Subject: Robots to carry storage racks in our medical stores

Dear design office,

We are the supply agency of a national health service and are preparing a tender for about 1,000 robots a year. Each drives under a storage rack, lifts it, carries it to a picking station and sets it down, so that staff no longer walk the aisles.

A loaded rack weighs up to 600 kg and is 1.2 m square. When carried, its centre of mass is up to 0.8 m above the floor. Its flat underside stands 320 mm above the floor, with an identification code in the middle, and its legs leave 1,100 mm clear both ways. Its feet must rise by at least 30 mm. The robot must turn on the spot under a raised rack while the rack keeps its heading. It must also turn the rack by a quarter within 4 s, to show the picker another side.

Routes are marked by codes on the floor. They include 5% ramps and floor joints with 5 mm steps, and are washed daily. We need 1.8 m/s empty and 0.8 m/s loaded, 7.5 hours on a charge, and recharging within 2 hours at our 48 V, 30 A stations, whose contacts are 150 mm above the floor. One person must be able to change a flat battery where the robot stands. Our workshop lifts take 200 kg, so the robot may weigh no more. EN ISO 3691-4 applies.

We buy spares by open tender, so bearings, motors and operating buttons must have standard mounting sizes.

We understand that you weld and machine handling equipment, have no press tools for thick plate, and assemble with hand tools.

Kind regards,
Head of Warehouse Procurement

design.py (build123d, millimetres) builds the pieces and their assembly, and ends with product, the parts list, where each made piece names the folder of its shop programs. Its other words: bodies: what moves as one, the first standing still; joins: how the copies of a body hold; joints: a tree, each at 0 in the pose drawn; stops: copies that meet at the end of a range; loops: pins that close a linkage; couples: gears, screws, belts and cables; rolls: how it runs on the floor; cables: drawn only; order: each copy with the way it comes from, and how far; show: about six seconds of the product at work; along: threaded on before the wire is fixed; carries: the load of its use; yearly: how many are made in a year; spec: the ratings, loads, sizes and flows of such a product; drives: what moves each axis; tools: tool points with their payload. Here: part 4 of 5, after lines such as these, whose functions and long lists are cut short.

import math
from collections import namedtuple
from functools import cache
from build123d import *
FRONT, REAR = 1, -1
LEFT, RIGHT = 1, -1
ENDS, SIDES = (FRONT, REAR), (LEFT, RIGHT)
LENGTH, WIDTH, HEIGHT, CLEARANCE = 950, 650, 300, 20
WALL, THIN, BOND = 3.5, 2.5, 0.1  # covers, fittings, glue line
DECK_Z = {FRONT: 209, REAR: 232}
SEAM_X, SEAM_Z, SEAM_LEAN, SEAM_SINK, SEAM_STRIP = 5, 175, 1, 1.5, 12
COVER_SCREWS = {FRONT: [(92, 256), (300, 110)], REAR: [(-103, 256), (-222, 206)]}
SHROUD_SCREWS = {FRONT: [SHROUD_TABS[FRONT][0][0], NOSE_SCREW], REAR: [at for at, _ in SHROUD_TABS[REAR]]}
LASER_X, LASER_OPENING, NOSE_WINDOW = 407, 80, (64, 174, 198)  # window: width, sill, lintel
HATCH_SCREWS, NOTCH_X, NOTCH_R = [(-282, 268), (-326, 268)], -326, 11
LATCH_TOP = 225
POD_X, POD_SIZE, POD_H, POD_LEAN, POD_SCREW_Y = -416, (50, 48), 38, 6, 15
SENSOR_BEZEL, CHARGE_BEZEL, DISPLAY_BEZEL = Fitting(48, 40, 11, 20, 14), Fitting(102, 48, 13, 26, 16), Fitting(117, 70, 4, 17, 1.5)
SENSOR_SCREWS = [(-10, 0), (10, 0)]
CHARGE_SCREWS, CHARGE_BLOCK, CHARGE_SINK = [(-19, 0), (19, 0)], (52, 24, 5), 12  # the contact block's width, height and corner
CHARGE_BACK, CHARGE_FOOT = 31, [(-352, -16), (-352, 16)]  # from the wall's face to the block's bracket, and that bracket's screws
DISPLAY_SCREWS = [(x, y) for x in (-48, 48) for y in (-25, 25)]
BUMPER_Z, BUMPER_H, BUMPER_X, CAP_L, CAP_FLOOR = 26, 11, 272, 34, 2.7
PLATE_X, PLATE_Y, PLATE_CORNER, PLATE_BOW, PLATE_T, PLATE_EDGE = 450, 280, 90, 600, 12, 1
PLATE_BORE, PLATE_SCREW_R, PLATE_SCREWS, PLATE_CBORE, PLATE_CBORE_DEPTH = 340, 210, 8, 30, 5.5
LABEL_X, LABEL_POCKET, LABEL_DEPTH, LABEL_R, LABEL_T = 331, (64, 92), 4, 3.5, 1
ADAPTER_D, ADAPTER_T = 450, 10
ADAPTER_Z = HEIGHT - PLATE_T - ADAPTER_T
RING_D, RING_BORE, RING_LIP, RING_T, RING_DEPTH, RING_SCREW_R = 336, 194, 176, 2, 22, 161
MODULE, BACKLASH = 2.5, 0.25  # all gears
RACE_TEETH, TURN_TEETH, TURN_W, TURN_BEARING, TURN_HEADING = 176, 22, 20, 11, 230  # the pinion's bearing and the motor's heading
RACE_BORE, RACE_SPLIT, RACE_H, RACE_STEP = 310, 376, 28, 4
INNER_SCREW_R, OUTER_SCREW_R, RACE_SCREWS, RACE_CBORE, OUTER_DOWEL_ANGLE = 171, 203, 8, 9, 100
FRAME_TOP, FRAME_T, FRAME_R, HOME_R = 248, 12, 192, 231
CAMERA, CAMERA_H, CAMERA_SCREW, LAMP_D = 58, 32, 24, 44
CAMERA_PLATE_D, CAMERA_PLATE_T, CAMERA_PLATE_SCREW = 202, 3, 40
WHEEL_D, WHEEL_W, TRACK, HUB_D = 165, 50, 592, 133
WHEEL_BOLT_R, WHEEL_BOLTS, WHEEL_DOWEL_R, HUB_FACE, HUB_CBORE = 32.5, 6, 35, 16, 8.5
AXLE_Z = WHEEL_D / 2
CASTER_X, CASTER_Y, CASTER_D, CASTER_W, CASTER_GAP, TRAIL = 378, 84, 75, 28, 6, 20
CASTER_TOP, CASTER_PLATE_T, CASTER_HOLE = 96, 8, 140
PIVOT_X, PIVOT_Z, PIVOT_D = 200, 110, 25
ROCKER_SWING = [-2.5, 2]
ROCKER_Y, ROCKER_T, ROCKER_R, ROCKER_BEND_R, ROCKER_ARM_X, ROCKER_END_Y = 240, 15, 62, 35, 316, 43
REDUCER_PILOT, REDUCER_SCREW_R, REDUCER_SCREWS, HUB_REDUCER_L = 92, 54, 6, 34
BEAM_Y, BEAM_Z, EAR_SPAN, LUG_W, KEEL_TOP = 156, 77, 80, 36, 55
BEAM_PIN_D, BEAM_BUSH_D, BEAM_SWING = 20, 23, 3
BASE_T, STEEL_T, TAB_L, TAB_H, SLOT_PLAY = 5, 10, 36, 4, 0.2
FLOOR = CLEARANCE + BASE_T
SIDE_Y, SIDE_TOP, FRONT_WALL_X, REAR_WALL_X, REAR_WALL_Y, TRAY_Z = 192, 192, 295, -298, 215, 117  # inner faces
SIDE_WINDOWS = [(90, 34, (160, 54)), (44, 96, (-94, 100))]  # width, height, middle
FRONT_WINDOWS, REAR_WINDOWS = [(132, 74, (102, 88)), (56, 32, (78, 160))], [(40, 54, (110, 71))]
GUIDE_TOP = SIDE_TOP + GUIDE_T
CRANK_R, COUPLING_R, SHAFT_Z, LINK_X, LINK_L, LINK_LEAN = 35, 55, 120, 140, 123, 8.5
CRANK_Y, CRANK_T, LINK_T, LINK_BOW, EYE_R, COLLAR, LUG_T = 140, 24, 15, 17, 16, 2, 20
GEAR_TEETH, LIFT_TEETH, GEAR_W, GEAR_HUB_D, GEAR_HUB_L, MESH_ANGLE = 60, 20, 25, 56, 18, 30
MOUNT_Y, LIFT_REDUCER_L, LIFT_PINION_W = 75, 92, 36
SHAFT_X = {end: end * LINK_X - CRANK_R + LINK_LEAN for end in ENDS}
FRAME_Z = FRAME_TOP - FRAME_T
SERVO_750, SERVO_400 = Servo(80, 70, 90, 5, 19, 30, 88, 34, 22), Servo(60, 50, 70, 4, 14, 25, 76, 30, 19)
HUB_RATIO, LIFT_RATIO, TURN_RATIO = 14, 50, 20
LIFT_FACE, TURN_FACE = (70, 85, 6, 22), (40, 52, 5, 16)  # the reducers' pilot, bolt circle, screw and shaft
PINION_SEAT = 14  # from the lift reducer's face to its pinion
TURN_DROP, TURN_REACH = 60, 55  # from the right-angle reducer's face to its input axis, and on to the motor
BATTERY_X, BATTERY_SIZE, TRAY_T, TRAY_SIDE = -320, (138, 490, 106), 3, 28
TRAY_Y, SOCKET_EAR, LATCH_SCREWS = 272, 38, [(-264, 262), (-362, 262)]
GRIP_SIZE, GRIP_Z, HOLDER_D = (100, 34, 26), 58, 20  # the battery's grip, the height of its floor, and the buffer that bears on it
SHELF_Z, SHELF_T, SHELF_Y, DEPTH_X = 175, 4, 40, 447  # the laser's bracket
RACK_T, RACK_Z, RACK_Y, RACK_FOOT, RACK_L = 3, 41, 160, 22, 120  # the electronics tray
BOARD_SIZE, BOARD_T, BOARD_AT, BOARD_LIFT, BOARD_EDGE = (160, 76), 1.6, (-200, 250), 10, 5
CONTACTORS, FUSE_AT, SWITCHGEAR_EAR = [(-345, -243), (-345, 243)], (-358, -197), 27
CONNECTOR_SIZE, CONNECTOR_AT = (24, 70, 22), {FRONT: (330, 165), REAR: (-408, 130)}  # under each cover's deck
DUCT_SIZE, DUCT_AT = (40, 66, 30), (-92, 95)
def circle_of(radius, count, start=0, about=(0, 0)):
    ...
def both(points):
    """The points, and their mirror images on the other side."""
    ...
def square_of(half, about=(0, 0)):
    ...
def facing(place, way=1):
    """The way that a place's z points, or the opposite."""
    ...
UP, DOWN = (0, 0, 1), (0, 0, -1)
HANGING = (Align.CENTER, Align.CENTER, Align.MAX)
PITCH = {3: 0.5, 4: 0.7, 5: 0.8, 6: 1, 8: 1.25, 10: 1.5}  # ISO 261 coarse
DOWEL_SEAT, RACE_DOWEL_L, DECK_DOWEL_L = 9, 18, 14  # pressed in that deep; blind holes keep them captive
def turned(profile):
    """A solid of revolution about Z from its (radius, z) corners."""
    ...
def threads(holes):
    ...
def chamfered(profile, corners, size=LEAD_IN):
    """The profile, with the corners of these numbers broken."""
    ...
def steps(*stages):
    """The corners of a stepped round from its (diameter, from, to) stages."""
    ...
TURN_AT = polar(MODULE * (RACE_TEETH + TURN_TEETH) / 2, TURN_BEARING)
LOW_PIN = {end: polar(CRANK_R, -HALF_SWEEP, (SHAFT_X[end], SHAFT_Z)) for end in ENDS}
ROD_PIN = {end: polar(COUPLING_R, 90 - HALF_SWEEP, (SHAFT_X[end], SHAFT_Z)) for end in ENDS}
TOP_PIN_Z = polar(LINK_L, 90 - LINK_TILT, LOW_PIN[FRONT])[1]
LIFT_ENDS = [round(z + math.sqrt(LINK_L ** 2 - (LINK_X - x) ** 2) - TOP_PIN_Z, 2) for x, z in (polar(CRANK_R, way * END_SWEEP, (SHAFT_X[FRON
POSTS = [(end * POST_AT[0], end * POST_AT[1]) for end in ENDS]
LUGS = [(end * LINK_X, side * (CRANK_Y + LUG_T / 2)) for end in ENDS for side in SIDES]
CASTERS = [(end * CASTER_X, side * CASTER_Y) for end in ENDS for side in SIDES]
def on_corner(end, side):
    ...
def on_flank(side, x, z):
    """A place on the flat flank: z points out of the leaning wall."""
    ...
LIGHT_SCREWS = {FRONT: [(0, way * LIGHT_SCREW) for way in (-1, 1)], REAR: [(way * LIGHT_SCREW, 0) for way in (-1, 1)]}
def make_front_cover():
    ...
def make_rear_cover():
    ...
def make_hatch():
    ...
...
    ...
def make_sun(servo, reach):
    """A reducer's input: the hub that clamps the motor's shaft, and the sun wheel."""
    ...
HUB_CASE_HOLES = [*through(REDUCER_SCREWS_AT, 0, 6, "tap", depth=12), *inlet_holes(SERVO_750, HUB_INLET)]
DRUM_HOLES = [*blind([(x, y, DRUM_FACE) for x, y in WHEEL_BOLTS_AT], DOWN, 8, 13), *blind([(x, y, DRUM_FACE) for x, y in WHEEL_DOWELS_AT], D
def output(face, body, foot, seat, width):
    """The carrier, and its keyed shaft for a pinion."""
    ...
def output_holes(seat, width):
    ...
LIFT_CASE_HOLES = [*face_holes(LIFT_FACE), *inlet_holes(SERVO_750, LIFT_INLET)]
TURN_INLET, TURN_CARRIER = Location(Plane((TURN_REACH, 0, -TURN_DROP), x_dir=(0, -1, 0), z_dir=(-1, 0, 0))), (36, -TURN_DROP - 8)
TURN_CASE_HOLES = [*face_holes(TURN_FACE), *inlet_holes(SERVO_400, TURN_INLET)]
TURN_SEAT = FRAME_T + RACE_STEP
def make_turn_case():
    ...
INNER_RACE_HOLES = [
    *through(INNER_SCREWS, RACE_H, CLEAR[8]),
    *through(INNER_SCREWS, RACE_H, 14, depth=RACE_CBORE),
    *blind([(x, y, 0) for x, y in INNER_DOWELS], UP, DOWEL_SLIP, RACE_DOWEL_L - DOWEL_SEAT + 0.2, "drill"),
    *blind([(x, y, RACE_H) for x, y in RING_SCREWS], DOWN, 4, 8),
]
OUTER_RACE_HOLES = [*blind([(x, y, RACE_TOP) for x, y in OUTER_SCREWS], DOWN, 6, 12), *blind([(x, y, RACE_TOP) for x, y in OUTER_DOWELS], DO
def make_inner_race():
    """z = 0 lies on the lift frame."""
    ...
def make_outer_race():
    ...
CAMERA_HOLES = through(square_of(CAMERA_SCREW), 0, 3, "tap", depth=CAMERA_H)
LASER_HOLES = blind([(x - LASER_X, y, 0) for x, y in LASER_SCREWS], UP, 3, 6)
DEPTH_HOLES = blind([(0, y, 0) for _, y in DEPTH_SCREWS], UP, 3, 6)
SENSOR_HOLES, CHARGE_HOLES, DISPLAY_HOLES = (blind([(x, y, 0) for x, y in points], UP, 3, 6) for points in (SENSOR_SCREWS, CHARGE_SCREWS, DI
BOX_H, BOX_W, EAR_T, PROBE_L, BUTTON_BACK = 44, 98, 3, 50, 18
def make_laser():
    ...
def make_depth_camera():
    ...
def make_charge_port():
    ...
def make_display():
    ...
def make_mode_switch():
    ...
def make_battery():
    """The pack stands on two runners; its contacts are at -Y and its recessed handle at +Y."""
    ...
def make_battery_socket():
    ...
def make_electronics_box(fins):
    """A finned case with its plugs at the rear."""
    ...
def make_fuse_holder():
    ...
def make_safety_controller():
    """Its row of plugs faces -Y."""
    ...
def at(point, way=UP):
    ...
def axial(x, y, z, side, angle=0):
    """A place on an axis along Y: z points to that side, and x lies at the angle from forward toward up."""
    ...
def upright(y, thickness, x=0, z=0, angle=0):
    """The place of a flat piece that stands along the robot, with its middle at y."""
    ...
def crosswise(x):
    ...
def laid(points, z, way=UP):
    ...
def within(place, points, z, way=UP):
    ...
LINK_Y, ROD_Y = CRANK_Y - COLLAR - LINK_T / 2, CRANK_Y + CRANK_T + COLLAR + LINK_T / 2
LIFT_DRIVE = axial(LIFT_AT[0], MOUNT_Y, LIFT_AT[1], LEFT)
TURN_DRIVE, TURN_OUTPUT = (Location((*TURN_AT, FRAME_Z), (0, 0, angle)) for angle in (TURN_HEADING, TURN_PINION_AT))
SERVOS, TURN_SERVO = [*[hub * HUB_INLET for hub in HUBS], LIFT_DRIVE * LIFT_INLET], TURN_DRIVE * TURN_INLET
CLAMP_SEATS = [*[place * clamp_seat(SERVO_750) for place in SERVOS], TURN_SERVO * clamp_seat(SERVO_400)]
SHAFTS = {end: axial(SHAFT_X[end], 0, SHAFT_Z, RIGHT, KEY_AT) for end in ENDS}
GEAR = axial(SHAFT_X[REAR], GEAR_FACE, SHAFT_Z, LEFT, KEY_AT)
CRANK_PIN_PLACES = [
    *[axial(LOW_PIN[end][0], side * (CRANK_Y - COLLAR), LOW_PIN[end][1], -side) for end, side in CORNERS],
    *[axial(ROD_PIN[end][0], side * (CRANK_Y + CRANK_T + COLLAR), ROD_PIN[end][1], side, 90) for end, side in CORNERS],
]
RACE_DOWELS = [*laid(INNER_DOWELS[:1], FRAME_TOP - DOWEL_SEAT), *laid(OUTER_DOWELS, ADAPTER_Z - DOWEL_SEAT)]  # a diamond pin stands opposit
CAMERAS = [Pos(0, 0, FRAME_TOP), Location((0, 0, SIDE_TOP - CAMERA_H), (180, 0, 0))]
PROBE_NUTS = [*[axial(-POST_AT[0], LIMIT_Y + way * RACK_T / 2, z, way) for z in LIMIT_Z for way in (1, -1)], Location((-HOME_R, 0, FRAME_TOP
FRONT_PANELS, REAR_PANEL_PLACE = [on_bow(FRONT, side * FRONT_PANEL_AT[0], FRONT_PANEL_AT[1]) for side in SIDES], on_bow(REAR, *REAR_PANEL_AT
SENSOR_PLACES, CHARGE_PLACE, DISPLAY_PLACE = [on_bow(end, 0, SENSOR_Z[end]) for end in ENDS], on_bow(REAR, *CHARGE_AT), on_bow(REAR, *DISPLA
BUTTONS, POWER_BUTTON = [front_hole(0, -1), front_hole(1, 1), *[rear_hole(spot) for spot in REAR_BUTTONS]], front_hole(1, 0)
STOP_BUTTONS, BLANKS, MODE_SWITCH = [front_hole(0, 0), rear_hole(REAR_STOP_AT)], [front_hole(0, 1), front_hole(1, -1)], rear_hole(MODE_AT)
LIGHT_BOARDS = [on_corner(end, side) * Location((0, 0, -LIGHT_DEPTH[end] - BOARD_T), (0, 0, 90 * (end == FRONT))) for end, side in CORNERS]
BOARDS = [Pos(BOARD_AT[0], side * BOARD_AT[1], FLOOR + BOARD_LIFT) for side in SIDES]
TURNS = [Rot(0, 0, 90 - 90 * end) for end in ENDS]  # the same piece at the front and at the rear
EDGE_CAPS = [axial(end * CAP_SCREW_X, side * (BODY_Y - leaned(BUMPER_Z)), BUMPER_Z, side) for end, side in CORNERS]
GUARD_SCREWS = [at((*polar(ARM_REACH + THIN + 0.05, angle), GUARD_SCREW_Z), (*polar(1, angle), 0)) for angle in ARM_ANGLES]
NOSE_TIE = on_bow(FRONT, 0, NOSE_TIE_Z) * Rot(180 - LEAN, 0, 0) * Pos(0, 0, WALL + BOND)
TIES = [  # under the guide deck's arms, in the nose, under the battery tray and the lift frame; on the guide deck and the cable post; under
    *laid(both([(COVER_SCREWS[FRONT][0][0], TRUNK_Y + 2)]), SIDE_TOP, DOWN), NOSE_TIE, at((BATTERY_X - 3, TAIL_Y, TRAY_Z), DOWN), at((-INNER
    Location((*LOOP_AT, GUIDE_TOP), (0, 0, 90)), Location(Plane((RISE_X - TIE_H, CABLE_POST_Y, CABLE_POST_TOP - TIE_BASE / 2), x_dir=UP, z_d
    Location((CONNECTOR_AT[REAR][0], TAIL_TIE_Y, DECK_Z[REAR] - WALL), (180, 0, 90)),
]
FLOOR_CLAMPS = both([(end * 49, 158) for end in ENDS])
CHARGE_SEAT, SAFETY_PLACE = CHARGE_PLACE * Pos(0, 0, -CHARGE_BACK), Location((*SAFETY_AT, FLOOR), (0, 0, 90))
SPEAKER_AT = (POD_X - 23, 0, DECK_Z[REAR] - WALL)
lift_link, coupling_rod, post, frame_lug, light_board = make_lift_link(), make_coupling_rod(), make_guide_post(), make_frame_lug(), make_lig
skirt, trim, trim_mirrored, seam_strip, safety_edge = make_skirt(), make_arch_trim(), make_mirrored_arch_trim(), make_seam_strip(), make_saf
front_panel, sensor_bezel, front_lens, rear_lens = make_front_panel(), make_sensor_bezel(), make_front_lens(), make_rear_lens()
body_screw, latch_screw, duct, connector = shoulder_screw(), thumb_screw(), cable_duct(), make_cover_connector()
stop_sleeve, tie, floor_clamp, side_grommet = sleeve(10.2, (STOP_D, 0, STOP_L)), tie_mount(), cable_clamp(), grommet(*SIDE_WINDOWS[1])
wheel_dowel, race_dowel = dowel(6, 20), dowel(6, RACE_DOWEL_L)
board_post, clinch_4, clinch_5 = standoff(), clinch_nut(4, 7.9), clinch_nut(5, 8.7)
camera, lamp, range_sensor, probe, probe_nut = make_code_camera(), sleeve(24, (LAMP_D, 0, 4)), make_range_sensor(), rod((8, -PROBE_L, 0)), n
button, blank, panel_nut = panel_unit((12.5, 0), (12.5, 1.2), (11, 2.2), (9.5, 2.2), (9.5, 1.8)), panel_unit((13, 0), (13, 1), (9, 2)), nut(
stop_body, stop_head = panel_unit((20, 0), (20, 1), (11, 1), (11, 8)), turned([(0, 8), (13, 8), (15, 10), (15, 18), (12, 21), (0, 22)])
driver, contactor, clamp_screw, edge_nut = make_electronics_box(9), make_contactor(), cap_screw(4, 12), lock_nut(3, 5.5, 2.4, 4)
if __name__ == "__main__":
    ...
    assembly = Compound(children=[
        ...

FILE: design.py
        *[place * probe_nut for place in PROBE_NUTS],  # Switch nut
        *[place * post for place in laid(POSTS, POST_TOP)],  # Guide post
        *[place * cap_screw(8, 25) for place in laid(POST_SCREWS, FRAME_TOP)],  # Post screw
        Pos(0, 0, FRAME_Z) * make_lift_frame(),  # Lift frame-1
        *[upright(y, LUG_T, x, TOP_PIN_Z) * frame_lug for x, y in LUGS],  # Frame lug

        TURN_SERVO * make_servo_stator(SERVO_400),  # Turn stator-1
        TURN_SERVO * make_servo_rotor(SERVO_400),  # Turn rotor-1
        TURN_SERVO * make_servo_brake(SERVO_400),  # Turn brake-1
        TURN_SERVO * make_servo_encoder(SERVO_400),  # Turn encoder-1
        *[place * cap_screw(4, 20) for place in within(TURN_SERVO, circle_of(SERVO_400.circle / 2, 4, 45), -SERVO_FLANGE, DOWN)],  # Turn motor screw
        TURN_DRIVE * make_turn_case(),  # Turn reducer case-1
        TURN_SERVO * make_sun(SERVO_400, TURN_REACH - TURN_CARRIER[0] / 2 - 0.5),  # Turn reducer sun-1
        *[place * clamp_screw for place in CLAMP_SEATS],  # Clamp screw
        TURN_OUTPUT * output(TURN_FACE, *TURN_CARRIER, TURN_SEAT, TURN_W),  # Turn reducer output-1
        *[place * button_screw(5, 20) for place in laid(TURN_SCREWS, FRAME_TOP)],  # Turn reducer screw
        TURN_OUTPUT * Pos(0, 0, TURN_SEAT) * make_turn_pinion(),  # Turn pinion-1
        Pos(0, 0, FRAME_TOP) * make_inner_race(),  # Inner race-1
        Pos(0, 0, FRAME_TOP) * make_outer_race(),  # Outer race-1
        *[place * race_dowel for place in RACE_DOWELS],  # Race dowel
        Pos(*INNER_DOWELS[1], FRAME_TOP - DOWEL_SEAT) * diamond_pin(6, RACE_DOWEL_L),  # Race diamond pin-1
        *[place * cap_screw(8, 30) for place in laid(INNER_SCREWS, FRAME_TOP + RACE_H - RACE_CBORE)],  # Race screw
        Location() * make_gear_guard(),  # Gear guard-1
        *[place * button_screw(4, 12) for place in GUARD_SCREWS],  # Guard screw
        Pos(0, 0, ADAPTER_Z) * make_turntable_adapter(),  # Turntable adapter-1
        *[place * sunk_screw(6, 20) for place in laid(OUTER_SCREWS, ADAPTER_Z + ADAPTER_T)],  # Adapter screw
        Pos(0, 0, FRAME_TOP + RACE_H - RING_DEPTH) * make_centre_ring(),  # Centre ring-1
        *[place * button_screw(4, 8) for place in laid(RING_SCREWS, FRAME_TOP + RACE_H + RING_T) + laid(CAMERA_PLATE_SCREWS, FRAME_TOP + CAMERA_PLATE_T)],  # Well screw
        Pos(0, 0, FRAME_TOP) * make_camera_plate(),  # Camera plate-1
        *[place * camera for place in CAMERAS],  # Code camera
        *[place * lamp for place in CAMERAS],  # Ring light
        *[place * cap_screw(3, 8) for place in laid(square_of(CAMERA_SCREW), FRAME_TOP + CAMERA_PLATE_T)],  # Rack camera screw
        *[place * cap_screw(3, 16) for place in laid(square_of(CAMERA_SCREW), GUIDE_TOP)],  # Floor camera screw
        Pos(0, 0, HEIGHT - PLATE_T) * make_top_plate(),  # Top plate-1
        Pos(LABEL_X, 0, HEIGHT - LABEL_DEPTH) * make_label_plate(),  # Label plate-1
        *[place * button_screw(8, 16) for place in laid(PLATE_SCREWS_AT, HEIGHT - PLATE_CBORE_DEPTH)],  # Plate screw

        Location() * make_electronics_tray(),  # Electronics tray-1
        *[place * clinch_4 for place in laid(BOX_SCREWS, RACK_Z - RACK_T, DOWN) + laid(SOCKET_SCREWS, TRAY_Z, DOWN)],  # Clinch nut
        *[place * clinch_5 for place in laid(LATCH_SCREWS, TRAY_Z, DOWN)],  # Large clinch nut
        *[place * button_screw(5, 8) for place in laid(RACK_SCREWS, FLOOR + RACK_T)],  # Tray screw
        *[Pos(x, y, RACK_Z) * driver for x, y in BOXES[::2]],  # Servo driver
        Pos(*BOXES[1], RACK_Z) * make_electronics_box(12),  # Computer-1
        *[place * contactor for place in laid(CONTACTORS, FLOOR)],  # Contactor
        Pos(*FUSE_AT, FLOOR) * make_fuse_holder(),  # Main fuse-1
        SAFETY_PLACE * make_safety_controller(),  # Safety controller-1
        *[place * cap_screw(4, 8) for place in laid(BOX_SCREWS, RACK_Z + EAR_T) + laid(SWITCHGEAR_SCREWS, FLOOR + EAR_T)],  # Unit screw
        BOARDS[0] * make_control_board(),  # Control board-1
        BOARDS[1] * make_power_board(),  # Power board-1
        *[place * board_post for place in laid(STANDOFFS, FLOOR)],  # Standoff
        *[place * button_screw(3, 8) for place in laid(STANDOFFS, FLOOR + BOARD_LIFT + BOARD_T)],  # Board screw
        Location() * make_battery_tray(),  # Battery tray-1
        *[place * button_screw(5, 12) for place in laid(TRAY_SCREWS, TRAY_TOP)],  # Battery tray screw
        Location() * make_charge_bracket(),  # Charge bracket-1
        *[place * button_screw(5, 8) for place in laid(CHARGE_FOOT, TRAY_TOP)],  # Charge bracket screw
        Pos(BATTERY_X, -BATTERY_END - 12, TRAY_TOP) * make_battery_socket(),  # Battery socket-1
        *[place * cap_screw(4, 8) for place in laid(SOCKET_SCREWS, TRAY_TOP + EAR_T)],  # Socket screw
        Pos(BATTERY_X, 0, TRAY_TOP) * make_battery(),  # Battery-1
        Location() * make_battery_latch(),  # Battery latch-1
        at(HOLDER_AT, (0, -1, 0)) * turned(chamfered([(0, -12), *steps((6, -12, 0), (HOLDER_D, 0, 20)), (0, 20)], (4,), 2)),  # Battery buffer-1
        at(HOLDER_AT, (0, 1, 0)) * Pos(0, 0, TRAY_T) * lock_nut(6, 10, 5.2, 7),  # Buffer nut-1
        *[place * latch_screw for place in laid(LATCH_SCREWS, TRAY_TOP + TRAY_T)],  # Latch screw
        Location() * make_laser_bracket(),  # Laser bracket-1
        *[at((SHELF_BACK + SHELF_T, y, z), (1, 0, 0)) * cap_screw(5, 12) for y, z in SHELF_SCREWS],  # Laser bracket screw
        Pos(LASER_X, 0, SHELF_Z) * make_laser(),  # Laser-1
        Pos(DEPTH_X, 0, SHELF_Z) * make_depth_camera(),  # Depth camera-1
        *[place * button_screw(3, 8) for place in laid(LASER_SCREWS + DEPTH_SCREWS, SHELF_Z - SHELF_T, DOWN)],  # Laser screw
        *[place * tie for place in TIES],  # Cable tie
        *[place * floor_clamp for place in laid(FLOOR_CLAMPS, FLOOR)],  # Cable clamp
        *[place * duct for place in laid(both([DUCT_AT]), FLOOR)],  # Cable duct
        *[Pos(*CONNECTOR_AT[end], DECK_Z[end] - WALL) * connector for end in ENDS],  # Cover connector
        *[axial(SIDE_WINDOWS[1][2][0], side * (SIDE_Y + STEEL_T), SIDE_WINDOWS[1][2][1], side) * side_grommet for side in SIDES],  # Side grommet
        crosswise(FRONT_WALL_X + STEEL_T) * Pos(-FRONT_WINDOWS[1][2][0], FRONT_WINDOWS[1][2][1]) * grommet(*FRONT_WINDOWS[1]),  # Front grommet-1

        *[turn * skirt for turn in TURNS],  # Skirt
        *[place * body_screw for place in laid(SKIRT_POINTS, FLOOR + THIN)],  # Skirt screw
        *[turn * Pos(0, 0, BUMPER_Z) * safety_edge for turn in TURNS],  # Safety edge
        *[place * Pos(0, 0, 0.05 + CAP_FLOOR) * button_screw(3, 12) for place in EDGE_CAPS],  # Edge screw
        *[place * Location((0, 0, -WALL - 0.1), (180, 0, 0)) * edge_nut for place in EDGE_CAPS],  # Edge nut
        Location() * make_front_cover(),  # Front cover-1
        Location() * make_rear_cover(),  # Rear cover-1
        *[place * body_screw for end in ENDS for place in laid(both(COVER_SCREWS[end]), GUIDE_TOP + THIN)],  # Cover screw
        Location() * make_hatch(),  # Hatch-1
        *[place * body_screw for place in laid(HATCH_SCREWS, LATCH_TOP + THIN)],  # Hatch screw
        Location() * make_front_shroud(),  # Front shroud-1
        Location() * make_rear_shroud(),  # Rear shroud-1
        *[place * tapping_screw(3.5, 13) for end in ENDS for place in laid(both(SHROUD_SCREWS[end]), DECK_Z[end] + THIN)],  # Shroud screw
        *[on_flank(side, 0, AXLE_Z) * trim for side in SIDES],  # Arch trim
        *[on_flank(side, 0, AXLE_Z) * trim_mirrored for side in SIDES],  # Mirrored arch trim
        *[turn * crosswise(-SEAM_STRIP / 2) * seam_strip for turn in TURNS],  # Seam strip
        Pos(POD_X, 0, DECK_Z[REAR]) * make_antenna_pod(),  # Antenna pod-1
        *[place * tapping_screw(4.2, 13) for place in laid(both([(POD_X, POD_SCREW_Y)]), DECK_Z[REAR] - WALL, DOWN)],  # Pod screw
        Pos(POD_X, 0, DECK_Z[REAR]) * housing((30, 16, 30), 4),  # Antenna-1
        Pos(SPEAKER_AT) * housing((22, 48, 30), 3, align=HANGING),  # Speaker-1
        *[place * front_panel for place in FRONT_PANELS],  # Front panel
        REAR_PANEL_PLACE * make_rear_panel(),  # Rear panel-1
        *[place * sensor_bezel for place in SENSOR_PLACES],  # Sensor bezel
        CHARGE_PLACE * make_charge_bezel(),  # Charge bezel-1
        DISPLAY_PLACE * make_display_bezel(),  # Display bezel-1
        *[place * Pos(0, 0, -SENSOR_BEZEL.depth) * range_sensor for place in SENSOR_PLACES],  # Range sensor
        CHARGE_SEAT * make_charge_port(),  # Charge port-1
        DISPLAY_PLACE * Pos(0, 0, -DISPLAY_BEZEL.depth) * make_display(),  # Display-1
        *[place * button_screw(3, 8) for bezel in SENSOR_PLACES for place in within(bezel, SENSOR_SCREWS, -SENSOR_BEZEL.depth - THIN, DOWN)],  # Sensor screw
        *[place * button_screw(3, 8) for place in within(CHARGE_SEAT, CHARGE_SCREWS, -SHELF_T, DOWN)],  # Charge port screw
        *[place * button_screw(3, 8) for place in within(DISPLAY_PLACE, DISPLAY_SCREWS, -DISPLAY_BEZEL.depth - THIN, DOWN)],  # Display screw
        *[place * button for place in BUTTONS],  # Push button
        POWER_BUTTON * button,  # Power button-1
        *[place * stop_body for place in STOP_BUTTONS],  # Stop button
        *[place * stop_head for place in STOP_BUTTONS],  # Stop button head
        *[place * blank for place in BLANKS],  # Blanking plug
        MODE_SWITCH * make_mode_switch(),  # Mode switch-1
        *[place * Location((0, 0, -THIN), (180, 0, 0)) * panel_nut for place in (*BUTTONS, POWER_BUTTON, *STOP_BUTTONS, *BLANKS, MODE_SWITCH)],  # Panel nut
        *[on_corner(FRONT, side) * front_lens for side in SIDES],  # Front lens
        *[on_corner(REAR, side) * rear_lens for side in SIDES],  # Rear lens
        *[place * light_board for place in LIGHT_BOARDS],  # Light board
        *[place * tapping_screw(2.9, 9.5) for light in LIGHT_BOARDS for place in within(light, LIGHT_SCREWS[REAR], 0, DOWN)],  # Light screw
    ])


# ======================================================================== product
def some(name, *numbers):
    return [f"{name}-{k}" for k in numbers or (1,)]


def batch(name, size, k=1):
    """The k-th set of that many copies."""
    return some(name, *range(size * (k - 1) + 1, size * k + 1))

def each(names, *numbers):
    return [copy for name in names.split(", ") for copy in some(name, *numbers)]


def made(material, finish, names):
    return {name: {"folder": name.lower().replace(" ", "_"), "material": material, "finish": finish} for name in names.split(", ")}


def bought(what, grams, finish="steel", holes=(), **more):
    return {"bought": what, "grams": grams, "finish": finish, **({"threads": threads(holes)} if holes else {}), **more}


def standard(what, names, finish="blackened steel"):
    return {name: {"bought": what, "finish": finish} for name in names.split(", ")}


def thread(male, d, pitch, z0, z1):
    return {"male": male, "d": d, "pitch": pitch, "from": [0, 0, z0], "to": [0, 0, z1]}


BLACK, BLACK_PLASTIC, SILVER, ZINC = "#28282c paint", "#28282c plastic", "#b4b8b8 paint", "zinc steel"
MOTOR_750 = "servo motor 48 V 750 W 2.39 Nm 3000 rpm (3500 at most), 80 frame, with spring brake 24 V 4 Nm and absolute encoder"
MOTOR_400 = "servo motor 48 V 400 W 1.27 Nm 3000 rpm, 60 frame, with spring brake 24 V 1.5 Nm and absolute encoder"
HUB_REDUCER = f"planetary hub reducer {HUB_RATIO}:1, 100 Nm, 8000 N radial, sealed"
LIFT_REDUCER = f"planetary reducer {LIFT_RATIO}:1, 110 Nm (176 peak), 80 frame, square output flange, keyed shaft in taper roller bearings for 5500 N radial (8000 static)"
TURN_REDUCER = f"right-angle planetary reducer {TURN_RATIO}:1, 40 Nm (64 peak), 60 frame, keyed shaft in taper roller bearings for 2500 N radial"
SLEWING_RING = f"four-point ball slewing bearing, {RACE_TEETH} outer teeth of module {MODULE}, lip seals"
CASTER = "twin-wheel swivel castor 75 mm, antistatic polyurethane (under 1 megohm), 300 kg, plate 100 x 85"
CODE_CAMERA, STOP_BUTTON = "code reading camera 12 V 4 W with ring light", "emergency stop button 22 mm, short one-piece body 18 mm deep with side plug, 2 NC contacts, twist to release"
PANEL_THREAD = [thread(True, 22, 1, 0, -BUTTON_BACK)]

PIECES = {
    **made("mild steel S235", BLACK, "Base plate, Side wall, Front wall, Rear wall, Keel, Beam lug, Motor mount, Cable post, Rocker boss, Left shelf, Right shelf, Rear beam, Beam ear, Lift frame, Frame lug, Turntable adapter"),
    **made("structural steel S355", BLACK, "Left rocker, Right rocker"),
    **made("structural steel S355", ZINC, "Bell crank, Lift link, Coupling rod"),
    **made("mild steel S235", ZINC, "Guide deck, Bearing housing, Shaft spacer"),
    **made("alloy steel 42CrMo4", "steel", "Front shaft, Rear shaft, Lift gear"),
    **made("hardened shaft steel", "steel", "Pivot shaft, Guide post"),
    **made("case-hardening steel 16MnCr5", "steel", "Beam pin, Crank pin, Link pin, Lift pinion, Turn pinion"),
    **made("aluminium 6061-T6", BLACK, "Top plate, Wheel hub"),
    **made("aluminium 5052-H32", BLACK, "Centre ring, Camera plate"),
    **made("aluminium 5052-H32", "white paint", "Label plate"),
    **made("aluminium 5052-H32", "aluminium", "Electronics tray"),
    **made("mild steel S235", ZINC, "Battery tray, Battery latch, Laser bracket, Limit bracket"),
    **made("rubber", "#303032 rubber", "Tyre"),
    **made("rubber EPDM", "black rubber", "Seam strip"),
    **made("PC-ABS", SILVER, "Front cover, Rear cover, Hatch"),
    **made("PC-ABS", BLACK_PLASTIC, "Front shroud, Rear shroud, Gear guard, Skirt, Arch trim, Mirrored arch trim, Antenna pod, Front panel, Rear panel, Sensor bezel, Charge bezel, Display bezel"),
    **made("PC", "#e8ece8 plastic", "Front lens, Rear lens"),
    **made("FR4", "green plastic", "Power board, Control board, Light board"),
    **made("mild steel S235", ZINC, "Floating housing, Charge bracket"),
    **made("aluminium 5052-H32", BLACK, "Mudguard"),

    "Servo stator": bought(MOTOR_750, 1750, "black paint"),
    "Servo rotor": bought(MOTOR_750, 800),
    "Servo brake": bought(MOTOR_750, 650, "black paint"),
    "Servo encoder": bought(MOTOR_750, 200, "black plastic"),
    "Turn stator": bought(MOTOR_400, 950, "black paint"),
    "Turn rotor": bought(MOTOR_400, 380),
    "Turn brake": bought(MOTOR_400, 350, "black paint"),
    "Turn encoder": bought(MOTOR_400, 120, "black plastic"),
    "Hub reducer case": bought(HUB_REDUCER, 2900, "blackened steel", HUB_CASE_HOLES),
    "Hub reducer sun": bought(HUB_REDUCER, 200, "steel", clamp_holes(SERVO_750)),
    "Hub reducer drum": bought(HUB_REDUCER, 1300, "steel", DRUM_HOLES),
    "Lift reducer case": bought(LIFT_REDUCER, 2500, "aluminium", LIFT_CASE_HOLES),
    "Lift reducer sun": bought(LIFT_REDUCER, 150, "steel", clamp_holes(SERVO_750)),
    "Lift reducer output": bought(LIFT_REDUCER, 700, "steel", output_holes(PINION_SEAT, LIFT_PINION_W)),
    "Turn reducer case": bought(TURN_REDUCER, 1300, "aluminium", TURN_CASE_HOLES),
    "Turn reducer sun": bought(TURN_REDUCER, 80, "steel", clamp_holes(SERVO_400)),
    "Turn reducer output": bought(TURN_REDUCER, 450, "steel", output_holes(TURN_SEAT, TURN_W)),
    "Inner race": bought(SLEWING_RING, 7600, "steel", INNER_RACE_HOLES),
    "Outer race": bought(SLEWING_RING, 7900, "steel", OUTER_RACE_HOLES),
    "Caster plate": bought(CASTER, 560, ZINC),
    "Caster fork": bought(CASTER, 380, ZINC),
    "Caster wheels": bought(CASTER, 550, "#303032 rubber"),
    "Linear bearing": bought("flanged linear plain bearing 40 x 40, PTFE-lined, 30 kN static", 430),
    "Pivot bush": bought("flanged PTFE-lined plain bush 25 x 28 x 16.5", 20, "bronze"),
    "Beam bush": bought("flanged PTFE-lined plain bush 20 x 23 x 11.5", 12, "bronze"),
    "Pivot shim": bought("pack of shim rings DIN 988 25 x 35", 6),
    "Beam shim": bought("pack of shim rings DIN 988 20 x 28", 4),
    "Link bush": bought("PTFE-lined plain bush 16 x 18 x 15", 6, "bronze"),
    "Stop sleeve": bought("steel buffer sleeve 20 x 40 with a polyurethane skin of 2", 50, "#c89a2c plastic"),
    "Battery buffer": bought("polyurethane buffer 20 x 20 with stud M6 x 12", 14, "#c89a2c plastic", threads=[thread(True, 6, 1, 0, -12)]),
    "Deck diamond pin": bought(f"diamond locating pin 5 m6 x {DECK_DOWEL_L}", 2),
    "Race diamond pin": bought(f"diamond locating pin 6 m6 x {RACE_DOWEL_L}", 4),
    "Crank key": bought("parallel key DIN 6885 B 8 x 7, cut to 23", 10),
    "Gear key": bought("parallel key DIN 6885 A 10 x 8 x 40", 24),
    "End washer": bought("hardened shaft end washer 10.5 x 30 x 5", 24, ZINC),
    "Large end washer": bought("hardened shaft end washer 10.5 x 46 x 5", 62, ZINC),
    "Pinion washer": bought("shaft end washer 6.6 x 28 x 2.5", 11, ZINC),
    **dict.fromkeys(("Cover screw", "Skirt screw", "Hatch screw"), bought("shoulder screw M5 x 5 to DIN 923, shoulder 7 x 2.5, hexagon socket, nylon patch", 3, "blackened steel", threads=[thread(True, 5, PITCH[5], -THIN, -THIN - 5)])),
    "Latch screw": bought("knurled thumb screw DIN 464 M5 x 8", 15, ZINC, threads=[thread(True, 5, PITCH[5], 0, -8)]),
    "Standoff": bought("brass standoff M3 x 10, male and female", 2, "brass", threads=[thread(True, 3, 0.5, 0, -BASE_T), thread(False, 3, 0.5, BOARD_LIFT, 2)]),
    "Cable tie": bought("adhesive tie mount 20 x 20 with its cable tie", 2, "black plastic"),
    "Cable clamp": bought("adhesive flat cable clamp 54 mm", 3, "black plastic"),
    "Cable duct": bought("adhesive wiring duct 40 x 30 with lid, cut to 66", 20, "grey plastic"),
    "Cover connector": bought("keyed, latching plug and socket, 36 ways and one coaxial insert, on an adhesive foot", 45, "black plastic"),
    "Side grommet": bought("edge protection strip, cut to 260", 6, "black rubber", material="rubber EPDM"),
    "Front grommet": bought("edge protection strip, cut to 155", 4, "black rubber", material="rubber EPDM"),
    "Panel nut": bought("panel nut M22 x 1", 3, "chrome", threads=[thread(False, 22, 1, 0, 3)]),

    "Battery": bought("lithium iron phosphate battery 48 V 24 Ah for 30 A charging, with protection board, thermistor, CAN and recessed handle", 12000, "#3a4450 paint"),
    "Battery socket": bought("blind-mate battery connector, 2 contacts of 48 V 100 A and 4 signal contacts, wake bridged to signal ground", 120, "black plastic"),
    "Main fuse": bought("fuse block 58 V with fuses of 80 A (drives), 40 A (charging) and 5 A (power board)", 140, "black plastic"),
    "Contactor": bought("contactor 48 V 100 A, coil 24 V with suppressor, mirror contact", 200, "black plastic"),
    "Safety controller": bought("safety controller 24 V 4 W, PL e, 24 inputs with test pulses, 4 pairs of safe outputs with delay, manual reset, contactor monitoring, CAN", 350, "#e8c020 plastic"),
    "Servo driver": bought("dual servo driver 48 V, 2 x 25 A (60 A peak), CAN, two-channel safe torque off, safe speed, braking resistor, safe 24 V brake outputs with release input, fed from a separate 48 V logic supply", 600, "aluminium"),
    "Computer": bought("fanless computer 12 V 12 W with Wi-Fi, Ethernet and CAN", 550, "aluminium"),
    "Laser": bought("safety laser scanner 24 V 5 W, PL d, 270 degrees, two OSSD outputs, switched fields, Ethernet", 450, "#1c1c20 plastic", LASER_HOLES),
    "Depth camera": bought("depth camera 12 V 2 W", 60, "#1c1c20 plastic", DEPTH_HOLES),
    "Range sensor": bought("time-of-flight sensor 24 V 1 W", 15, "#1c1c20 plastic", SENSOR_HOLES),
    "Code camera": bought(CODE_CAMERA, 170, "#55585c paint", CAMERA_HOLES),
    "Ring light": bought(CODE_CAMERA, 15, "#d8503c plastic"),
    "Proximity switch": bought("inductive proximity switch M8 x 1, 24 V, 2 mm, flush", 18, "chrome", threads=[thread(True, 8, 1, 0, -PROBE_L)]),
    "Display": bought("touch display 4.3 inch 12 V 2 W", 150, "#1c2430 plastic", DISPLAY_HOLES),
    "Charge port": bought("charging contact block 48 V 30 A", 60, "#1c1c20 plastic", CHARGE_HOLES),
    "Push button": bought("push button 22 mm, short body, 24 V, 2 NO contacts", 25, "chrome", threads=PANEL_THREAD),
    "Power button": bought("latching push button switch 22 mm, short body, 60 V 5 A", 25, "chrome", threads=PANEL_THREAD),
    "Mode switch": bought("selector switch 22 mm, short body, 24 V, 3 positions", 30, "black plastic", threads=PANEL_THREAD),
    "Stop button": bought(STOP_BUTTON, 30, "#e8c020 plastic", threads=PANEL_THREAD),
    "Stop button head": bought(STOP_BUTTON, 12, "#c0281e plastic"),
    "Blanking plug": bought("blanking plug 22 mm", 8, "black plastic", threads=PANEL_THREAD),
    "Safety edge": bought("safety edge 11 mm with end caps, 24 V, two NC channels, made to length", 90, "black rubber", material="rubber EPDM"),
    "Antenna": bought("Wi-Fi antenna 2.4 and 5 GHz", 15, "black plastic"),
    "Speaker": bought("speaker 8 ohm 3 W in its box", 40, "black plastic"),

    **standard("BEARING 6205", "Bearing inner ring, Bearing outer ring", "steel"),
    **standard(f"ISO2338 5x{DECK_DOWEL_L}", "Deck dowel", "steel"),
    **standard("ISO2338 6x20", "Wheel dowel", "steel"),
    **standard(f"ISO2338 6x{RACE_DOWEL_L}", "Race dowel", "steel"),
    **standard("DIN6799 12", "Pin clip"),
    **standard("CLINCH M4", "Clinch nut", ZINC),
    **standard("CLINCH M5", "Large clinch nut", ZINC),
    **standard("ISO10511 M3", "Edge nut", ZINC),
    **standard("ISO7040 M6", "Buffer nut", ZINC),
    **standard("ISO4035 M8x1", "Switch nut", "chrome"),
    **standard("ISO4026 M5x8", "Beam set screw"),
    **standard("ISO4026 M6x10", "Gear set screw"),
    **standard("ISO4762 M3x8", "Rack camera screw", ZINC),
    **standard("ISO4762 M3x16", "Floor camera screw"),
    **standard("ISO4762 M4x8", "Unit screw, Socket screw"),
    **standard("ISO4762 M4x10", "Limit bracket screw"),
    **standard("ISO4762 M4x12", "Clamp screw"),
    **standard("ISO4762 M4x20", "Turn motor screw"),
    **standard("ISO4762 M5x12", "Laser bracket screw"),
    **standard("ISO4762 M5x20", "Servo screw"),
    **standard("ISO4762 M6x16", "Linear bearing screw"),
    **standard("ISO4762 M6x20", "Housing screw"),
    **standard("ISO4762 M6x25", "Reducer screw"),
    **standard("ISO4762 M8x16", "Caster screw"),
    **standard("ISO4762 M8x20", "Wheel bolt"),
    **standard("ISO4762 M8x25", "Post screw"),
    **standard("ISO4762 M8x30", "Race screw"),
    **standard("ISO4762 M10x20", "End screw"),
    **standard("ISO4762 M10x50", "Stop screw"),
    **standard("ISO7380 M3x8", "Board screw, Laser screw, Sensor screw, Charge port screw, Display screw"),
    **standard("ISO7380 M3x12", "Edge screw", ZINC),
    **standard("ISO7380 M4x6", "Mudguard screw"),
    **standard("ISO7380 M4x8", "Well screw"),
    **standard("ISO7380 M4x12", "Guard screw"),
    **standard("ISO7380 M5x8", "Tray screw, Charge bracket screw"),
    **standard("ISO7380 M5x12", "Battery tray screw"),
    **standard("ISO7380 M5x16", "Deck screw"),
    **standard("ISO7380 M5x20", "Turn reducer screw"),
    **standard("ISO7380 M6x16", "Pinion screw"),
    **standard("ISO7380 M6x20", "Mount screw"),
    **standard("ISO7380 M8x16", "Plate screw"),
    **standard("ISO10642 M6x20", "Adapter screw"),
    **standard("TAPPING 2.9x9.5", "Light screw"),
    **standard("TAPPING 3.5x13", "Shroud screw"),
    **standard("TAPPING 4.2x13", "Pod screw"),
}

FORWARD, BACK, LEFTWARD, RIGHTWARD = (1, 0, 0), (-1, 0, 0), (0, 1, 0), (0, -1, 0)
HANDS = [(1, "left", LEFT), (2, "right", RIGHT)]  # the number of that side's copies, its name and its sign
HEADS = [(1, "front", FRONT), (2, "rear", REAR)]
CORNER_NAMES = [(2 * e + k - 2, f"{head} {hand}", end, side) for e, head, end in HEADS for k, hand, side in HANDS]
LIFT_GEARING, TURN_GEARING = GEAR_TEETH / LIFT_TEETH, RACE_TEETH / TURN_TEETH


def hinge(name, on, at, axis, swing=None, **more):
    return {"name": name, "type": "hinge", "on": on, "moves": name, "at": list(at), "axis": list(axis), **({"range": swing} if swing else {}), **more}


def across(point, y=0):
    """A point of the side view, at that y."""
    return [point[0], y, point[1]]


BODIES = {
    "chassis": ["Base plate-1"],
    "rear beam": ["Rear beam-1", *each("Beam ear, Beam bush", 1, 2), *some("Caster plate", 3, 4), *batch("Caster screw", 8, 2)],
    "lift rotor": ["Servo rotor-3", "Lift reducer sun-1", "Clamp screw-3"],
    "lift pinion": each("Lift reducer output, Lift pinion, Pinion washer, Pinion screw"),
    "lift frame": [
        *each("Lift frame, Turn stator, Turn brake, Turn encoder, Turn reducer case, Inner race, Gear guard, Centre ring, Camera plate, Code camera, Ring light"),
        *each("Frame lug, Link pin, Turn motor screw, Turn reducer screw, Rack camera screw, Guard screw", 1, 2, 3, 4), *batch("Pin clip", 4, 3), *some("Guide post", 1, 2), *each("Race dowel, Race diamond pin"),
        *some("Large end washer", 3, 4), *some("End screw", 7, 8), *batch("Post screw", len(POST_SCREWS)), *batch("Race screw", RACE_SCREWS), *batch("Well screw", 6), "Proximity switch-3", *some("Switch nut", 5, 6), "Cable tie-5",
    ],
    "turn rotor": [*each("Turn rotor, Turn reducer sun"), "Clamp screw-4"],
    "turn pinion": [*each("Turn reducer output, Turn pinion"), *each("Pinion washer, Pinion screw", 2)],
    "turntable": [*each("Outer race, Turntable adapter, Top plate, Label plate"), *some("Race dowel", 2, 3), *batch("Adapter screw", RACE_SCREWS), *batch("Plate screw", PLATE_SCREWS)],
}
JOINTS = [
    {"name": "lift", "type": "slide", "on": "chassis", "moves": "lift frame", "at": [*POSTS[0], GUIDE_TOP], "axis": list(UP), "range": LIFT_ENDS},  # the stroke of 60, and about 1 on to each hard stop
    hinge("turntable", "lift frame", (0, 0, ADAPTER_Z), UP),
    hinge("turn pinion", "lift frame", (*TURN_AT, FRAME_TOP), UP),
    hinge("turn rotor", "lift frame", TURN_SERVO.position, facing(TURN_SERVO)),
    hinge("lift pinion", "chassis", LIFT_DRIVE.position, RIGHTWARD),
    hinge("lift rotor", "chassis", SERVOS[2].position, RIGHTWARD),
    hinge("rear beam", "chassis", (-CASTER_X, 0, BEAM_Z), FORWARD, [-BEAM_SWING, BEAM_SWING], holds_by="load"),
]
STOPPED = [
    *[{"joint": "lift", "at": end, "between": ["Coupling rod-1", spacer]} for end, spacer in zip(LIFT_ENDS, some("Shaft spacer", 1, 3))],
    *[{"joint": "rear beam", "at": -side * BEAM_SWING, "between": ["Rear beam-1", f"Stop sleeve-{k}"]} for k, _, side in HANDS],
]
COUPLES = [
    {"follows": "lift pinion", "drive": "rear crank", "ratio": -LIFT_GEARING, "between": ["Lift pinion-1", "Lift gear-1"]},
    {"follows": "lift rotor", "drive": "lift pinion", "ratio": LIFT_RATIO, "between": ["Lift reducer sun-1", "Lift reducer output-1"], "unit": True},
    {"follows": "turn pinion", "drive": "turntable", "ratio": -TURN_GEARING, "between": ["Turn pinion-1", "Outer race-1"]},
    {"follows": "turn rotor", "drive": "turn pinion", "ratio": TURN_RATIO, "between": ["Turn reducer sun-1", "Turn reducer output-1"], "unit": True},
]
LOOPS = []
for k, head, end in HEADS:
    pair = (2 * k - 1, 2 * k)
    BODIES[f"{head} crank"] = [f"{head.title()} shaft-1", *each("Crank key, Bell crank, Shaft spacer, Bearing inner ring, End washer, End screw", *pair), *each("Crank pin, Pin clip", *pair, *(n + 4 for n in pair))]
    JOINTS.append(hinge(f"{head} crank", "chassis", (SHAFT_X[end], 0, SHAFT_Z), RIGHTWARD))
BODIES["rear crank"] += each("Lift gear, Gear key, Gear set screw")
for k, hand, side in HANDS:
    BODIES[f"{hand} rocker"] = [
        *each(f"{hand.title()} rocker, {hand.title()} shelf"), *each("Rocker boss, Caster plate, Servo stator, Servo brake, Servo encoder, Hub reducer case", k),
        *batch("Pivot bush", 2, k), *batch("Caster screw", 4, k), *batch("Servo screw", 4, k), *batch("Reducer screw", REDUCER_SCREWS, k),
    ]
    BODIES[f"{hand} wheel"] = [*each("Hub reducer drum, Wheel hub, Tyre", k), *batch("Wheel dowel", 2, k), *batch("Wheel bolt", WHEEL_BOLTS, k)]
    BODIES[f"{hand} rotor"] = each("Servo rotor, Hub reducer sun, Clamp screw", k)
    BODIES[f"{hand} rod"] = [f"Coupling rod-{k}", *some("Link bush", k + 4, k + 6)]
    JOINTS += [
        hinge(f"{hand} rocker", "chassis", (PIVOT_X, side * ROCKER_Y, PIVOT_Z), LEFTWARD, ROCKER_SWING, holds_by="load"),
        hinge(f"{hand} wheel", f"{hand} rocker", (0, side * TRACK / 2, AXLE_Z), LEFTWARD),
        hinge(f"{hand} rotor", f"{hand} rocker", SERVOS[k - 1].position, LEFTWARD),
        hinge(f"{hand} rod", "rear crank", across(ROD_PIN[REAR], side * ROD_Y), RIGHTWARD),
    ]
    STOPPED += [{"joint": f"{hand} rocker", "at": angle, "between": [f"{hand.title()} rocker-1", f"Side wall-{k}"]} for angle in ROCKER_SWING]
    COUPLES.append({"follows": f"{hand} rotor", "drive": f"{hand} wheel", "ratio": HUB_RATIO, "between": each("Hub reducer sun, Hub reducer drum", k), "unit": True})
    LOOPS.append({"between": [f"{hand} rod", "front crank"], "at": across(ROD_PIN[FRONT], side * ROD_Y), "axis": list(RIGHTWARD)})
for k, corner, end, side in CORNER_NAMES:
    head, hand = corner.split()
    BODIES |= {f"{corner} link": [f"Lift link-{k}", *some("Link bush", k, k + 8)], f"{corner} swivel": [f"Caster fork-{k}"], f"{corner} caster": [f"Caster wheels-{k}"]}
    JOINTS += [
        hinge(f"{corner} link", f"{head} crank", across(LOW_PIN[end], side * LINK_Y), RIGHTWARD),
        hinge(f"{corner} swivel", f"{hand} rocker" if end == FRONT else "rear beam", (*CASTERS[k - 1], CASTER_TOP), UP),
        hinge(f"{corner} caster", f"{corner} swivel", (end * CASTER_X - TRAIL, side * CASTER_Y, CASTER_D / 2), LEFTWARD),
    ]
    LOOPS.append({"between": [f"{corner} link", "lift frame"], "at": [end * LINK_X, side * LINK_Y, TOP_PIN_Z], "axis": list(RIGHTWARD)})


def joined(how, base, copies):
    return [[copy, base, how] for copy in copies]


# Screws that clamp only metal go in with medium thread lock, which is no join here; those that touch plastic have a nylon patch instead
# Keys sit tight in P9 slots, drawn at their nominal width
JOINS = [
    *joined("weld", "Base plate-1", [*each("Side wall, Beam lug", 1, 2), *each("Front wall, Rear wall, Keel, Motor mount, Cable post")]),
    *joined("weld", "Front wall-1", some("Side wall", 1, 2)),
    *joined("weld", "Rear wall-1", [*some("Side wall", 1, 2), *each("Keel, Motor mount")]),
    *joined("weld", "Keel-1", some("Beam lug", 1, 2)),
    *joined("weld", "Rear beam-1", some("Beam ear", 1, 2)),
    *joined("weld", "Lift frame-1", batch("Frame lug", 4)),
    *joined("press", "Electronics tray-1", batch("Clinch nut", 6)),
    *joined("press", "Battery tray-1", [*some("Clinch nut", 7, 8), *some("Large clinch nut", 1, 2)]),
    *joined("glue", "Base plate-1", [*batch("Cable clamp", len(FLOOR_CLAMPS)), *some("Cable duct", 1, 2)]),
    *[[f"Cable tie-{k}", f"{base}-1", "glue"] for k, base in enumerate(("Guide deck", "Guide deck", "Front cover", "Battery tray", "Lift frame", "Guide deck", "Cable post", "Rear cover"), 1)],
    ["Front grommet-1", "Front wall-1", "glue"],
    *joined("press", "Lift frame-1", each("Race dowel, Race diamond pin")),
    *joined("press", "Outer race-1", some("Race dowel", 2, 3)),
    *[[pin, f"Side wall-{k}", "press"] for k, pin in enumerate(each("Deck dowel, Deck diamond pin"), 1)],
    *joined("glue", "Front cover-1", [*each("Front panel, Front lens, Seam strip", 1, 2), "Sensor bezel-1", "Cover connector-1", "Arch trim-2", "Mirrored arch trim-1"]),
    *joined("glue", "Rear cover-1", [*each("Rear panel, Charge bezel, Display bezel, Speaker, Antenna"), *some("Rear lens", 1, 2), "Sensor bezel-2", "Cover connector-2", "Arch trim-1", "Mirrored arch trim-2"]),
    ["Label plate-1", "Top plate-1", "glue"],
    *[[f"Bearing outer ring-{2 * k - 1}", f"Bearing housing-{k}", "press"] for k, _, _ in HEADS],
    ["Gear key-1", "Rear shaft-1", "press"],
    ["Lift reducer sun-1", "Servo rotor-3", "clamp"],
    ["Turn reducer sun-1", "Turn rotor-1", "clamp"],
]
for k, hand, _ in HANDS:
    JOINS += [
        *joined("weld", f"{hand.title()} rocker-1", [f"Rocker boss-{k}", f"{hand.title()} shelf-1"]),
        *joined("press", f"Rocker boss-{k}", batch("Pivot bush", 2, k)),
        *joined("press", f"Hub reducer drum-{k}", batch("Wheel dowel", 2, k)),
        *joined("press", f"Coupling rod-{k}", some("Link bush", k + 4, k + 6)),
        [f"Beam bush-{k}", f"Beam ear-{k}", "press"],
        [f"Hub reducer sun-{k}", f"Servo rotor-{k}", "clamp"],
        [f"Tyre-{k}", f"Wheel hub-{k}", "overmould"],
        [f"Safety edge-{k}", f"Skirt-{k}", "glue"],
        [f"Side grommet-{k}", f"Side wall-{k}", "glue"],
    ]
for k, corner, _, _ in CORNER_NAMES:
    JOINS += [
        *joined("press", f"Bell crank-{k}", some("Crank pin", k, k + 4)),
        *joined("press", f"Lift link-{k}", some("Link bush", k, k + 8)),
        *joined("press", f"{corner.split()[0].title()} shaft-1", each("Crank key, Bearing inner ring", k)),
    ]


# ---- Order of assembly
def put(copies, way=UP, travel=60):
    return {"put": [copies] if isinstance(copies, str) else copies, "from": list(way), "travel": travel}


def stack(names, way, *numbers, travel=60):
    """One kind after the other, all from the same way."""
    return [put(some(name, *numbers), way, travel) for name in names.split(", ")]


def group(name, first, *steps):
    return {"group": name, "steps": [{"put": [first] if isinstance(first, str) else first}, *steps]}


def beside(side):
    return 0, side, 0


def radial(place, way=1):
    """The way that a place's x points, or the opposite."""
    return tuple(round(way * v, 4) for v in place.x_axis.direction)


def servo_steps(k):
    back = facing(SERVOS[k - 1], -1)
    return [put(each("Servo stator, Servo rotor, Servo brake, Servo encoder", k), back), put(batch("Servo screw", 4, k), back, 150), put(f"Clamp screw-{k}", facing(CLAMP_SEATS[k - 1]))]


def crank_group(k, side):
    """A bell crank with its two pins and its lift link."""
    inboard, outboard = beside(-side), beside(side)
    return [
        group(f"link {k}", f"Lift link-{k}", put(some("Link bush", k, k + 8), outboard)),
        group(f"crank {k}", f"Bell crank-{k}", put(f"Crank pin-{k}", inboard), put(f"Crank pin-{k + 4}", outboard), put(f"@link {k}", inboard), put(f"Pin clip-{k}", radial(CRANK_PIN_PLACES[k - 1], -1), 30)),
    ]


def shaft_group(e, head, end, *gear):
    pair = [(2 * e + k - 2, side) for k, _, side in HANDS]
    return group(f"{head} shaft", f"{head.title()} shaft-1", *gear, put(batch("Crank key", 2, e), radial(SHAFTS[end]), 30), *[step for k, side in pair for step in (put(f"@crank {k}", beside(side), 120), put(f"Shaft spacer-{k}", beside(side)))])


def rocker_steps(k, hand, side):
    inboard, outboard = beside(-side), beside(side)
    return [
        group(
            f"{hand} rocker", f"{hand.title()} rocker-1", put(f"Rocker boss-{k}", outboard), put(f"{hand.title()} shelf-1"),
            put(f"Pivot bush-{2 * k - 1}", inboard, 30), put(f"Pivot bush-{2 * k}", outboard),
            put(each("Hub reducer case, Hub reducer sun, Hub reducer drum", k), inboard, 100), put(batch("Reducer screw", REDUCER_SCREWS, k), outboard, 80), *servo_steps(k),
        ),
        put(f"@{hand} rocker", outboard, 300), *stack("Pivot shim, Large end washer", outboard, k), put(f"End screw-{k + 4}", outboard),
    ]


def control_steps(place, nut, *copies):
    return [put(list(copies), facing(place)), put(f"Panel nut-{nut}", facing(place, -1), 30)]


def bezel_group(name, place, bezel, unit, screws):
    return group(name, bezel, put(unit, facing(place)), put(screws, facing(place, -1)))


def light_group(k, corner, end, side):
    inside = facing(on_corner(end, side), -1)
    return group(f"{corner} light", f"{corner.split()[0].title()} lens-{2 - k % 2}", put(f"Light board-{k}", inside), put(batch("Light screw", 2, k), inside))


def from_inside(name, place):
    return put(f"@{name}", facing(place, -1), 40)


ORDER = [
    {"put": ["Base plate-1"]},
    *stack("Side wall", UP, 1, 2), *stack("Front wall, Rear wall, Keel, Motor mount, Cable post", UP, travel=200), *stack("Beam lug", UP, 1, 2),
    *[put(f"Side grommet-{k}", beside(side)) for k, _, side in HANDS], put("Front grommet-1", FORWARD), put("Cable tie-7", FORWARD, 30), put([*batch("Cable clamp", len(FLOOR_CLAMPS)), *some("Cable duct", 1, 2)]),
    put("Safety controller-1", UP, 200), put(some("Unit screw", 13, 14), UP, 200),
    group("electronics", "Electronics tray-1", put(batch("Clinch nut", 6), DOWN), put([*some("Servo driver", 1, 2), "Computer-1"]), put(batch("Unit screw", 6))),
    put("@electronics", UP, 200), put(batch("Tray screw", 4), UP, 200),
    group("lift drive", each("Lift reducer case, Lift reducer sun, Lift reducer output"), *servo_steps(3)),
    {"put": ["@lift drive"], "path": [[0, -2 * SERVO_PILOT, 0], [0, 0, 200]]}, put(batch("Mount screw", 4), LEFTWARD, 160),
    *[step for k, _, _, side in CORNER_NAMES for step in crank_group(k, side)],
    shaft_group(*HEADS[0]),
    shaft_group(*HEADS[1], put("Gear key-1", radial(GEAR), 30), put("Lift gear-1", LEFTWARD, 150), put("Gear set screw-1", radial(GEAR, -1), 80)),
    *[group(f"{hand} rod", f"Coupling rod-{k}", put(some("Link bush", k + 4, k + 6), beside(side))) for k, hand, side in HANDS],
    group("cranks", "@rear shaft", put("@left rod", LEFTWARD), put("@front shaft", RIGHTWARD, 450), put("@right rod", RIGHTWARD), put(batch("Pin clip", 4, 2), DOWN, 30)),
    put("@cranks", UP, 200),
    *[step for k, corner, _, side in CORNER_NAMES for step in (
        group(f"{corner} bearing", f"{'Bearing' if side == LEFT else 'Floating'} housing-{(k + 1) // 2}", put(each("Bearing inner ring, Bearing outer ring", k), beside(-side))),
        put(f"@{corner} bearing", beside(side)), put(batch("Housing screw", 4, k), beside(side)), *stack("End washer, End screw", beside(side), k),
    )],
    *stack("Lift pinion, Pinion washer, Pinion screw", LEFTWARD, travel=140),
    put("Pivot shaft-1", LEFTWARD, 550),
    *[step for hand in HANDS for step in rocker_steps(*hand)],
    *stack("Stop sleeve, Stop screw", BACK, 1, 2, travel=80),
    group("rear beam", "Rear beam-1", put(some("Beam ear", 1, 2), DOWN), put("Beam bush-1", FORWARD), put("Beam bush-2", BACK)),
    put("@rear beam"), put(some("Beam shim", 1, 2), LEFTWARD, 40), put("Beam pin-1", BACK, 120), put(some("Beam set screw", 1, 2), LEFTWARD, 30),
    *[put(each("Caster plate, Caster fork, Caster wheels", k), DOWN, 110) for k in range(1, 5)], put(batch("Caster screw", 16), DOWN, 110),
    put([*some("Contactor", 1, 2), "Main fuse-1"], UP, 120), put(batch("Unit screw", 6, 2), UP, 120),
    put(batch("Standoff", 8)), *[{"put": [board], "path": [[0, 0, 4], [0, side * 110, 0]]} for board, side in (("Control board-1", LEFT), ("Power board-1", RIGHT))], put(batch("Board screw", 8)),
    put(some("Mudguard", 1, 2), UP, 200), put(batch("Mudguard screw", 4), UP, 200),

    group("limit switches", "Limit bracket-1", put(some("Switch nut", 1, 3), LEFTWARD), put(some("Proximity switch", 1, 2), LEFTWARD), put(some("Switch nut", 2, 4), RIGHTWARD)),
    group(
        "guide deck", "Guide deck-1", put(some("Cable tie", 1, 2), DOWN), put("Cable tie-6"), put(some("Linear bearing", 1, 2), UP, 80), put(batch("Linear bearing screw", 8)),
        put("@limit switches", DOWN, 80), put(some("Limit bracket screw", 1, 2), DOWN), put(each("Code camera, Ring light", 2), DOWN), put(batch("Floor camera screw", 4)),
        put(some("Guide post", 1, 2), UP, 150), put(some("Large end washer", 3, 4), DOWN), put(some("End screw", 7, 8), DOWN),
    ),
    put(each("Deck dowel, Deck diamond pin")), put("@guide deck", UP, 200), put(batch("Deck screw", len(GUIDE_POINTS))),
    group(
        "turn drive", each("Turn reducer case, Turn reducer sun, Turn reducer output"), put(each("Turn stator, Turn rotor, Turn brake, Turn encoder"), facing(TURN_SERVO, -1)),
        put(batch("Turn motor screw", 4), facing(TURN_SERVO, -1), 140), put("Clamp screw-4", facing(CLAMP_SEATS[3])),
    ),
    group(
        "lift frame", "Lift frame-1", put(batch("Frame lug", 4), DOWN),
        put("@turn drive", DOWN), put(batch("Turn reducer screw", 4)), put("Switch nut-5"), put("Proximity switch-3"), put("Switch nut-6", DOWN),
        put("Camera plate-1"), put(some("Well screw", 5, 6)), put(each("Code camera, Ring light"), DOWN), put(batch("Rack camera screw", 4)), put(each("Race dowel, Race diamond pin")), put("Cable tie-5", DOWN),
    ),
    put("@lift frame", UP, 200),
    *[step for k, _, end, side in CORNER_NAMES for step in (put(f"Link pin-{k}", beside(side)), put(f"Pin clip-{k + 8}", (end, 0, 0), 30))],
    put(batch("Post screw", len(POST_SCREWS))),
    put(each("Inner race, Outer race")), put(batch("Race screw", RACE_SCREWS)), put(some("Race dowel", 2, 3)),
    put("Turn pinion-1"), *stack("Pinion washer, Pinion screw", UP, 2),
    put("Gear guard-1", UP, 80), *[put(f"Guard screw-{k}", facing(place)) for k, place in enumerate(GUARD_SCREWS, 1)],
    put("Centre ring-1"), put(batch("Well screw", 4)), put("Turntable adapter-1"), put(batch("Adapter screw", RACE_SCREWS)),

    put(some("Skirt", 1, 2), UP, 300), put(batch("Skirt screw", 12)),
    *[put(f"Safety edge-{k}", (end, 0, 0), 260) for k, _, end in HEADS],
    *[step for k, _, side in HANDS for step in (put(some("Edge screw", k, k + 2), beside(side)), {"put": some("Edge nut", k, k + 2), "path": [[0, -6.5 * side, 0], [0, 0, 250]]})],
    *[step for k, hand, side in HANDS for step in (
        group(f"{hand} wheel", f"Wheel hub-{k}", put(f"Tyre-{k}", beside(side))),  # the tyre is cast on in its mould
        put(batch("Wheel dowel", 2, k), beside(side)), put(f"@{hand} wheel", beside(side)), put(batch("Wheel bolt", WHEEL_BOLTS, k), beside(side)),
    )],
    group("charge port", "Charge bracket-1", put("Charge port-1", BACK), put(batch("Charge port screw", 2), FORWARD)),
    group("battery tray", "Battery tray-1", put([*some("Clinch nut", 7, 8), *some("Large clinch nut", 1, 2), "Cable tie-4"], DOWN), put("@charge port", DOWN), put(batch("Charge bracket screw", 2))),
    put("@battery tray", UP, 200), put(batch("Battery tray screw", 4)), put("Battery socket-1"), put(some("Socket screw", 1, 2)),
    group("laser", "Laser bracket-1", put(each("Laser, Depth camera")), put(batch("Laser screw", 4), DOWN)),
    put("@laser", FORWARD), put(some("Laser bracket screw", 1, 2), FORWARD, 170),

    group("left panel", "Front panel-1", *control_steps(BUTTONS[0], 1, "Push button-1"), *control_steps(STOP_BUTTONS[0], 6, *each("Stop button, Stop button head")), *control_steps(BLANKS[0], 8, "Blanking plug-1")),
    group("right panel", "Front panel-2", *control_steps(BUTTONS[1], 2, "Push button-2"), *control_steps(POWER_BUTTON, 5, "Power button-1"), *control_steps(BLANKS[1], 9, "Blanking plug-2")),
    group(
        "rear panel", "Rear panel-1", *control_steps(BUTTONS[2], 3, "Push button-3"), *control_steps(BUTTONS[3], 4, "Push button-4"),
        *control_steps(STOP_BUTTONS[1], 7, *each("Stop button, Stop button head", 2)), *control_steps(MODE_SWITCH, 10, "Mode switch-1"),
    ),
    *[bezel_group(f"{head} sensor", SENSOR_PLACES[k - 1], f"Sensor bezel-{k}", f"Range sensor-{k}", batch("Sensor screw", 2, k)) for k, head, _ in HEADS],
    bezel_group("display", DISPLAY_PLACE, "Display bezel-1", "Display-1", batch("Display screw", 4)),
    *[light_group(*corner) for corner in CORNER_NAMES],
    group(
        "front cover", "Front cover-1", *[from_inside(f"front {hand} light", on_corner(FRONT, side)) for _, hand, side in HANDS],
        *[from_inside(f"{hand} panel", FRONT_PANELS[k - 1]) for k, hand, _ in HANDS], from_inside("front sensor", SENSOR_PLACES[0]), put("Cable tie-3", facing(NOSE_TIE), 30), put("Cover connector-1", DOWN),
        put("Mirrored arch trim-1", LEFTWARD), put("Arch trim-2", RIGHTWARD), put(some("Seam strip", 1, 2), BACK),
    ),
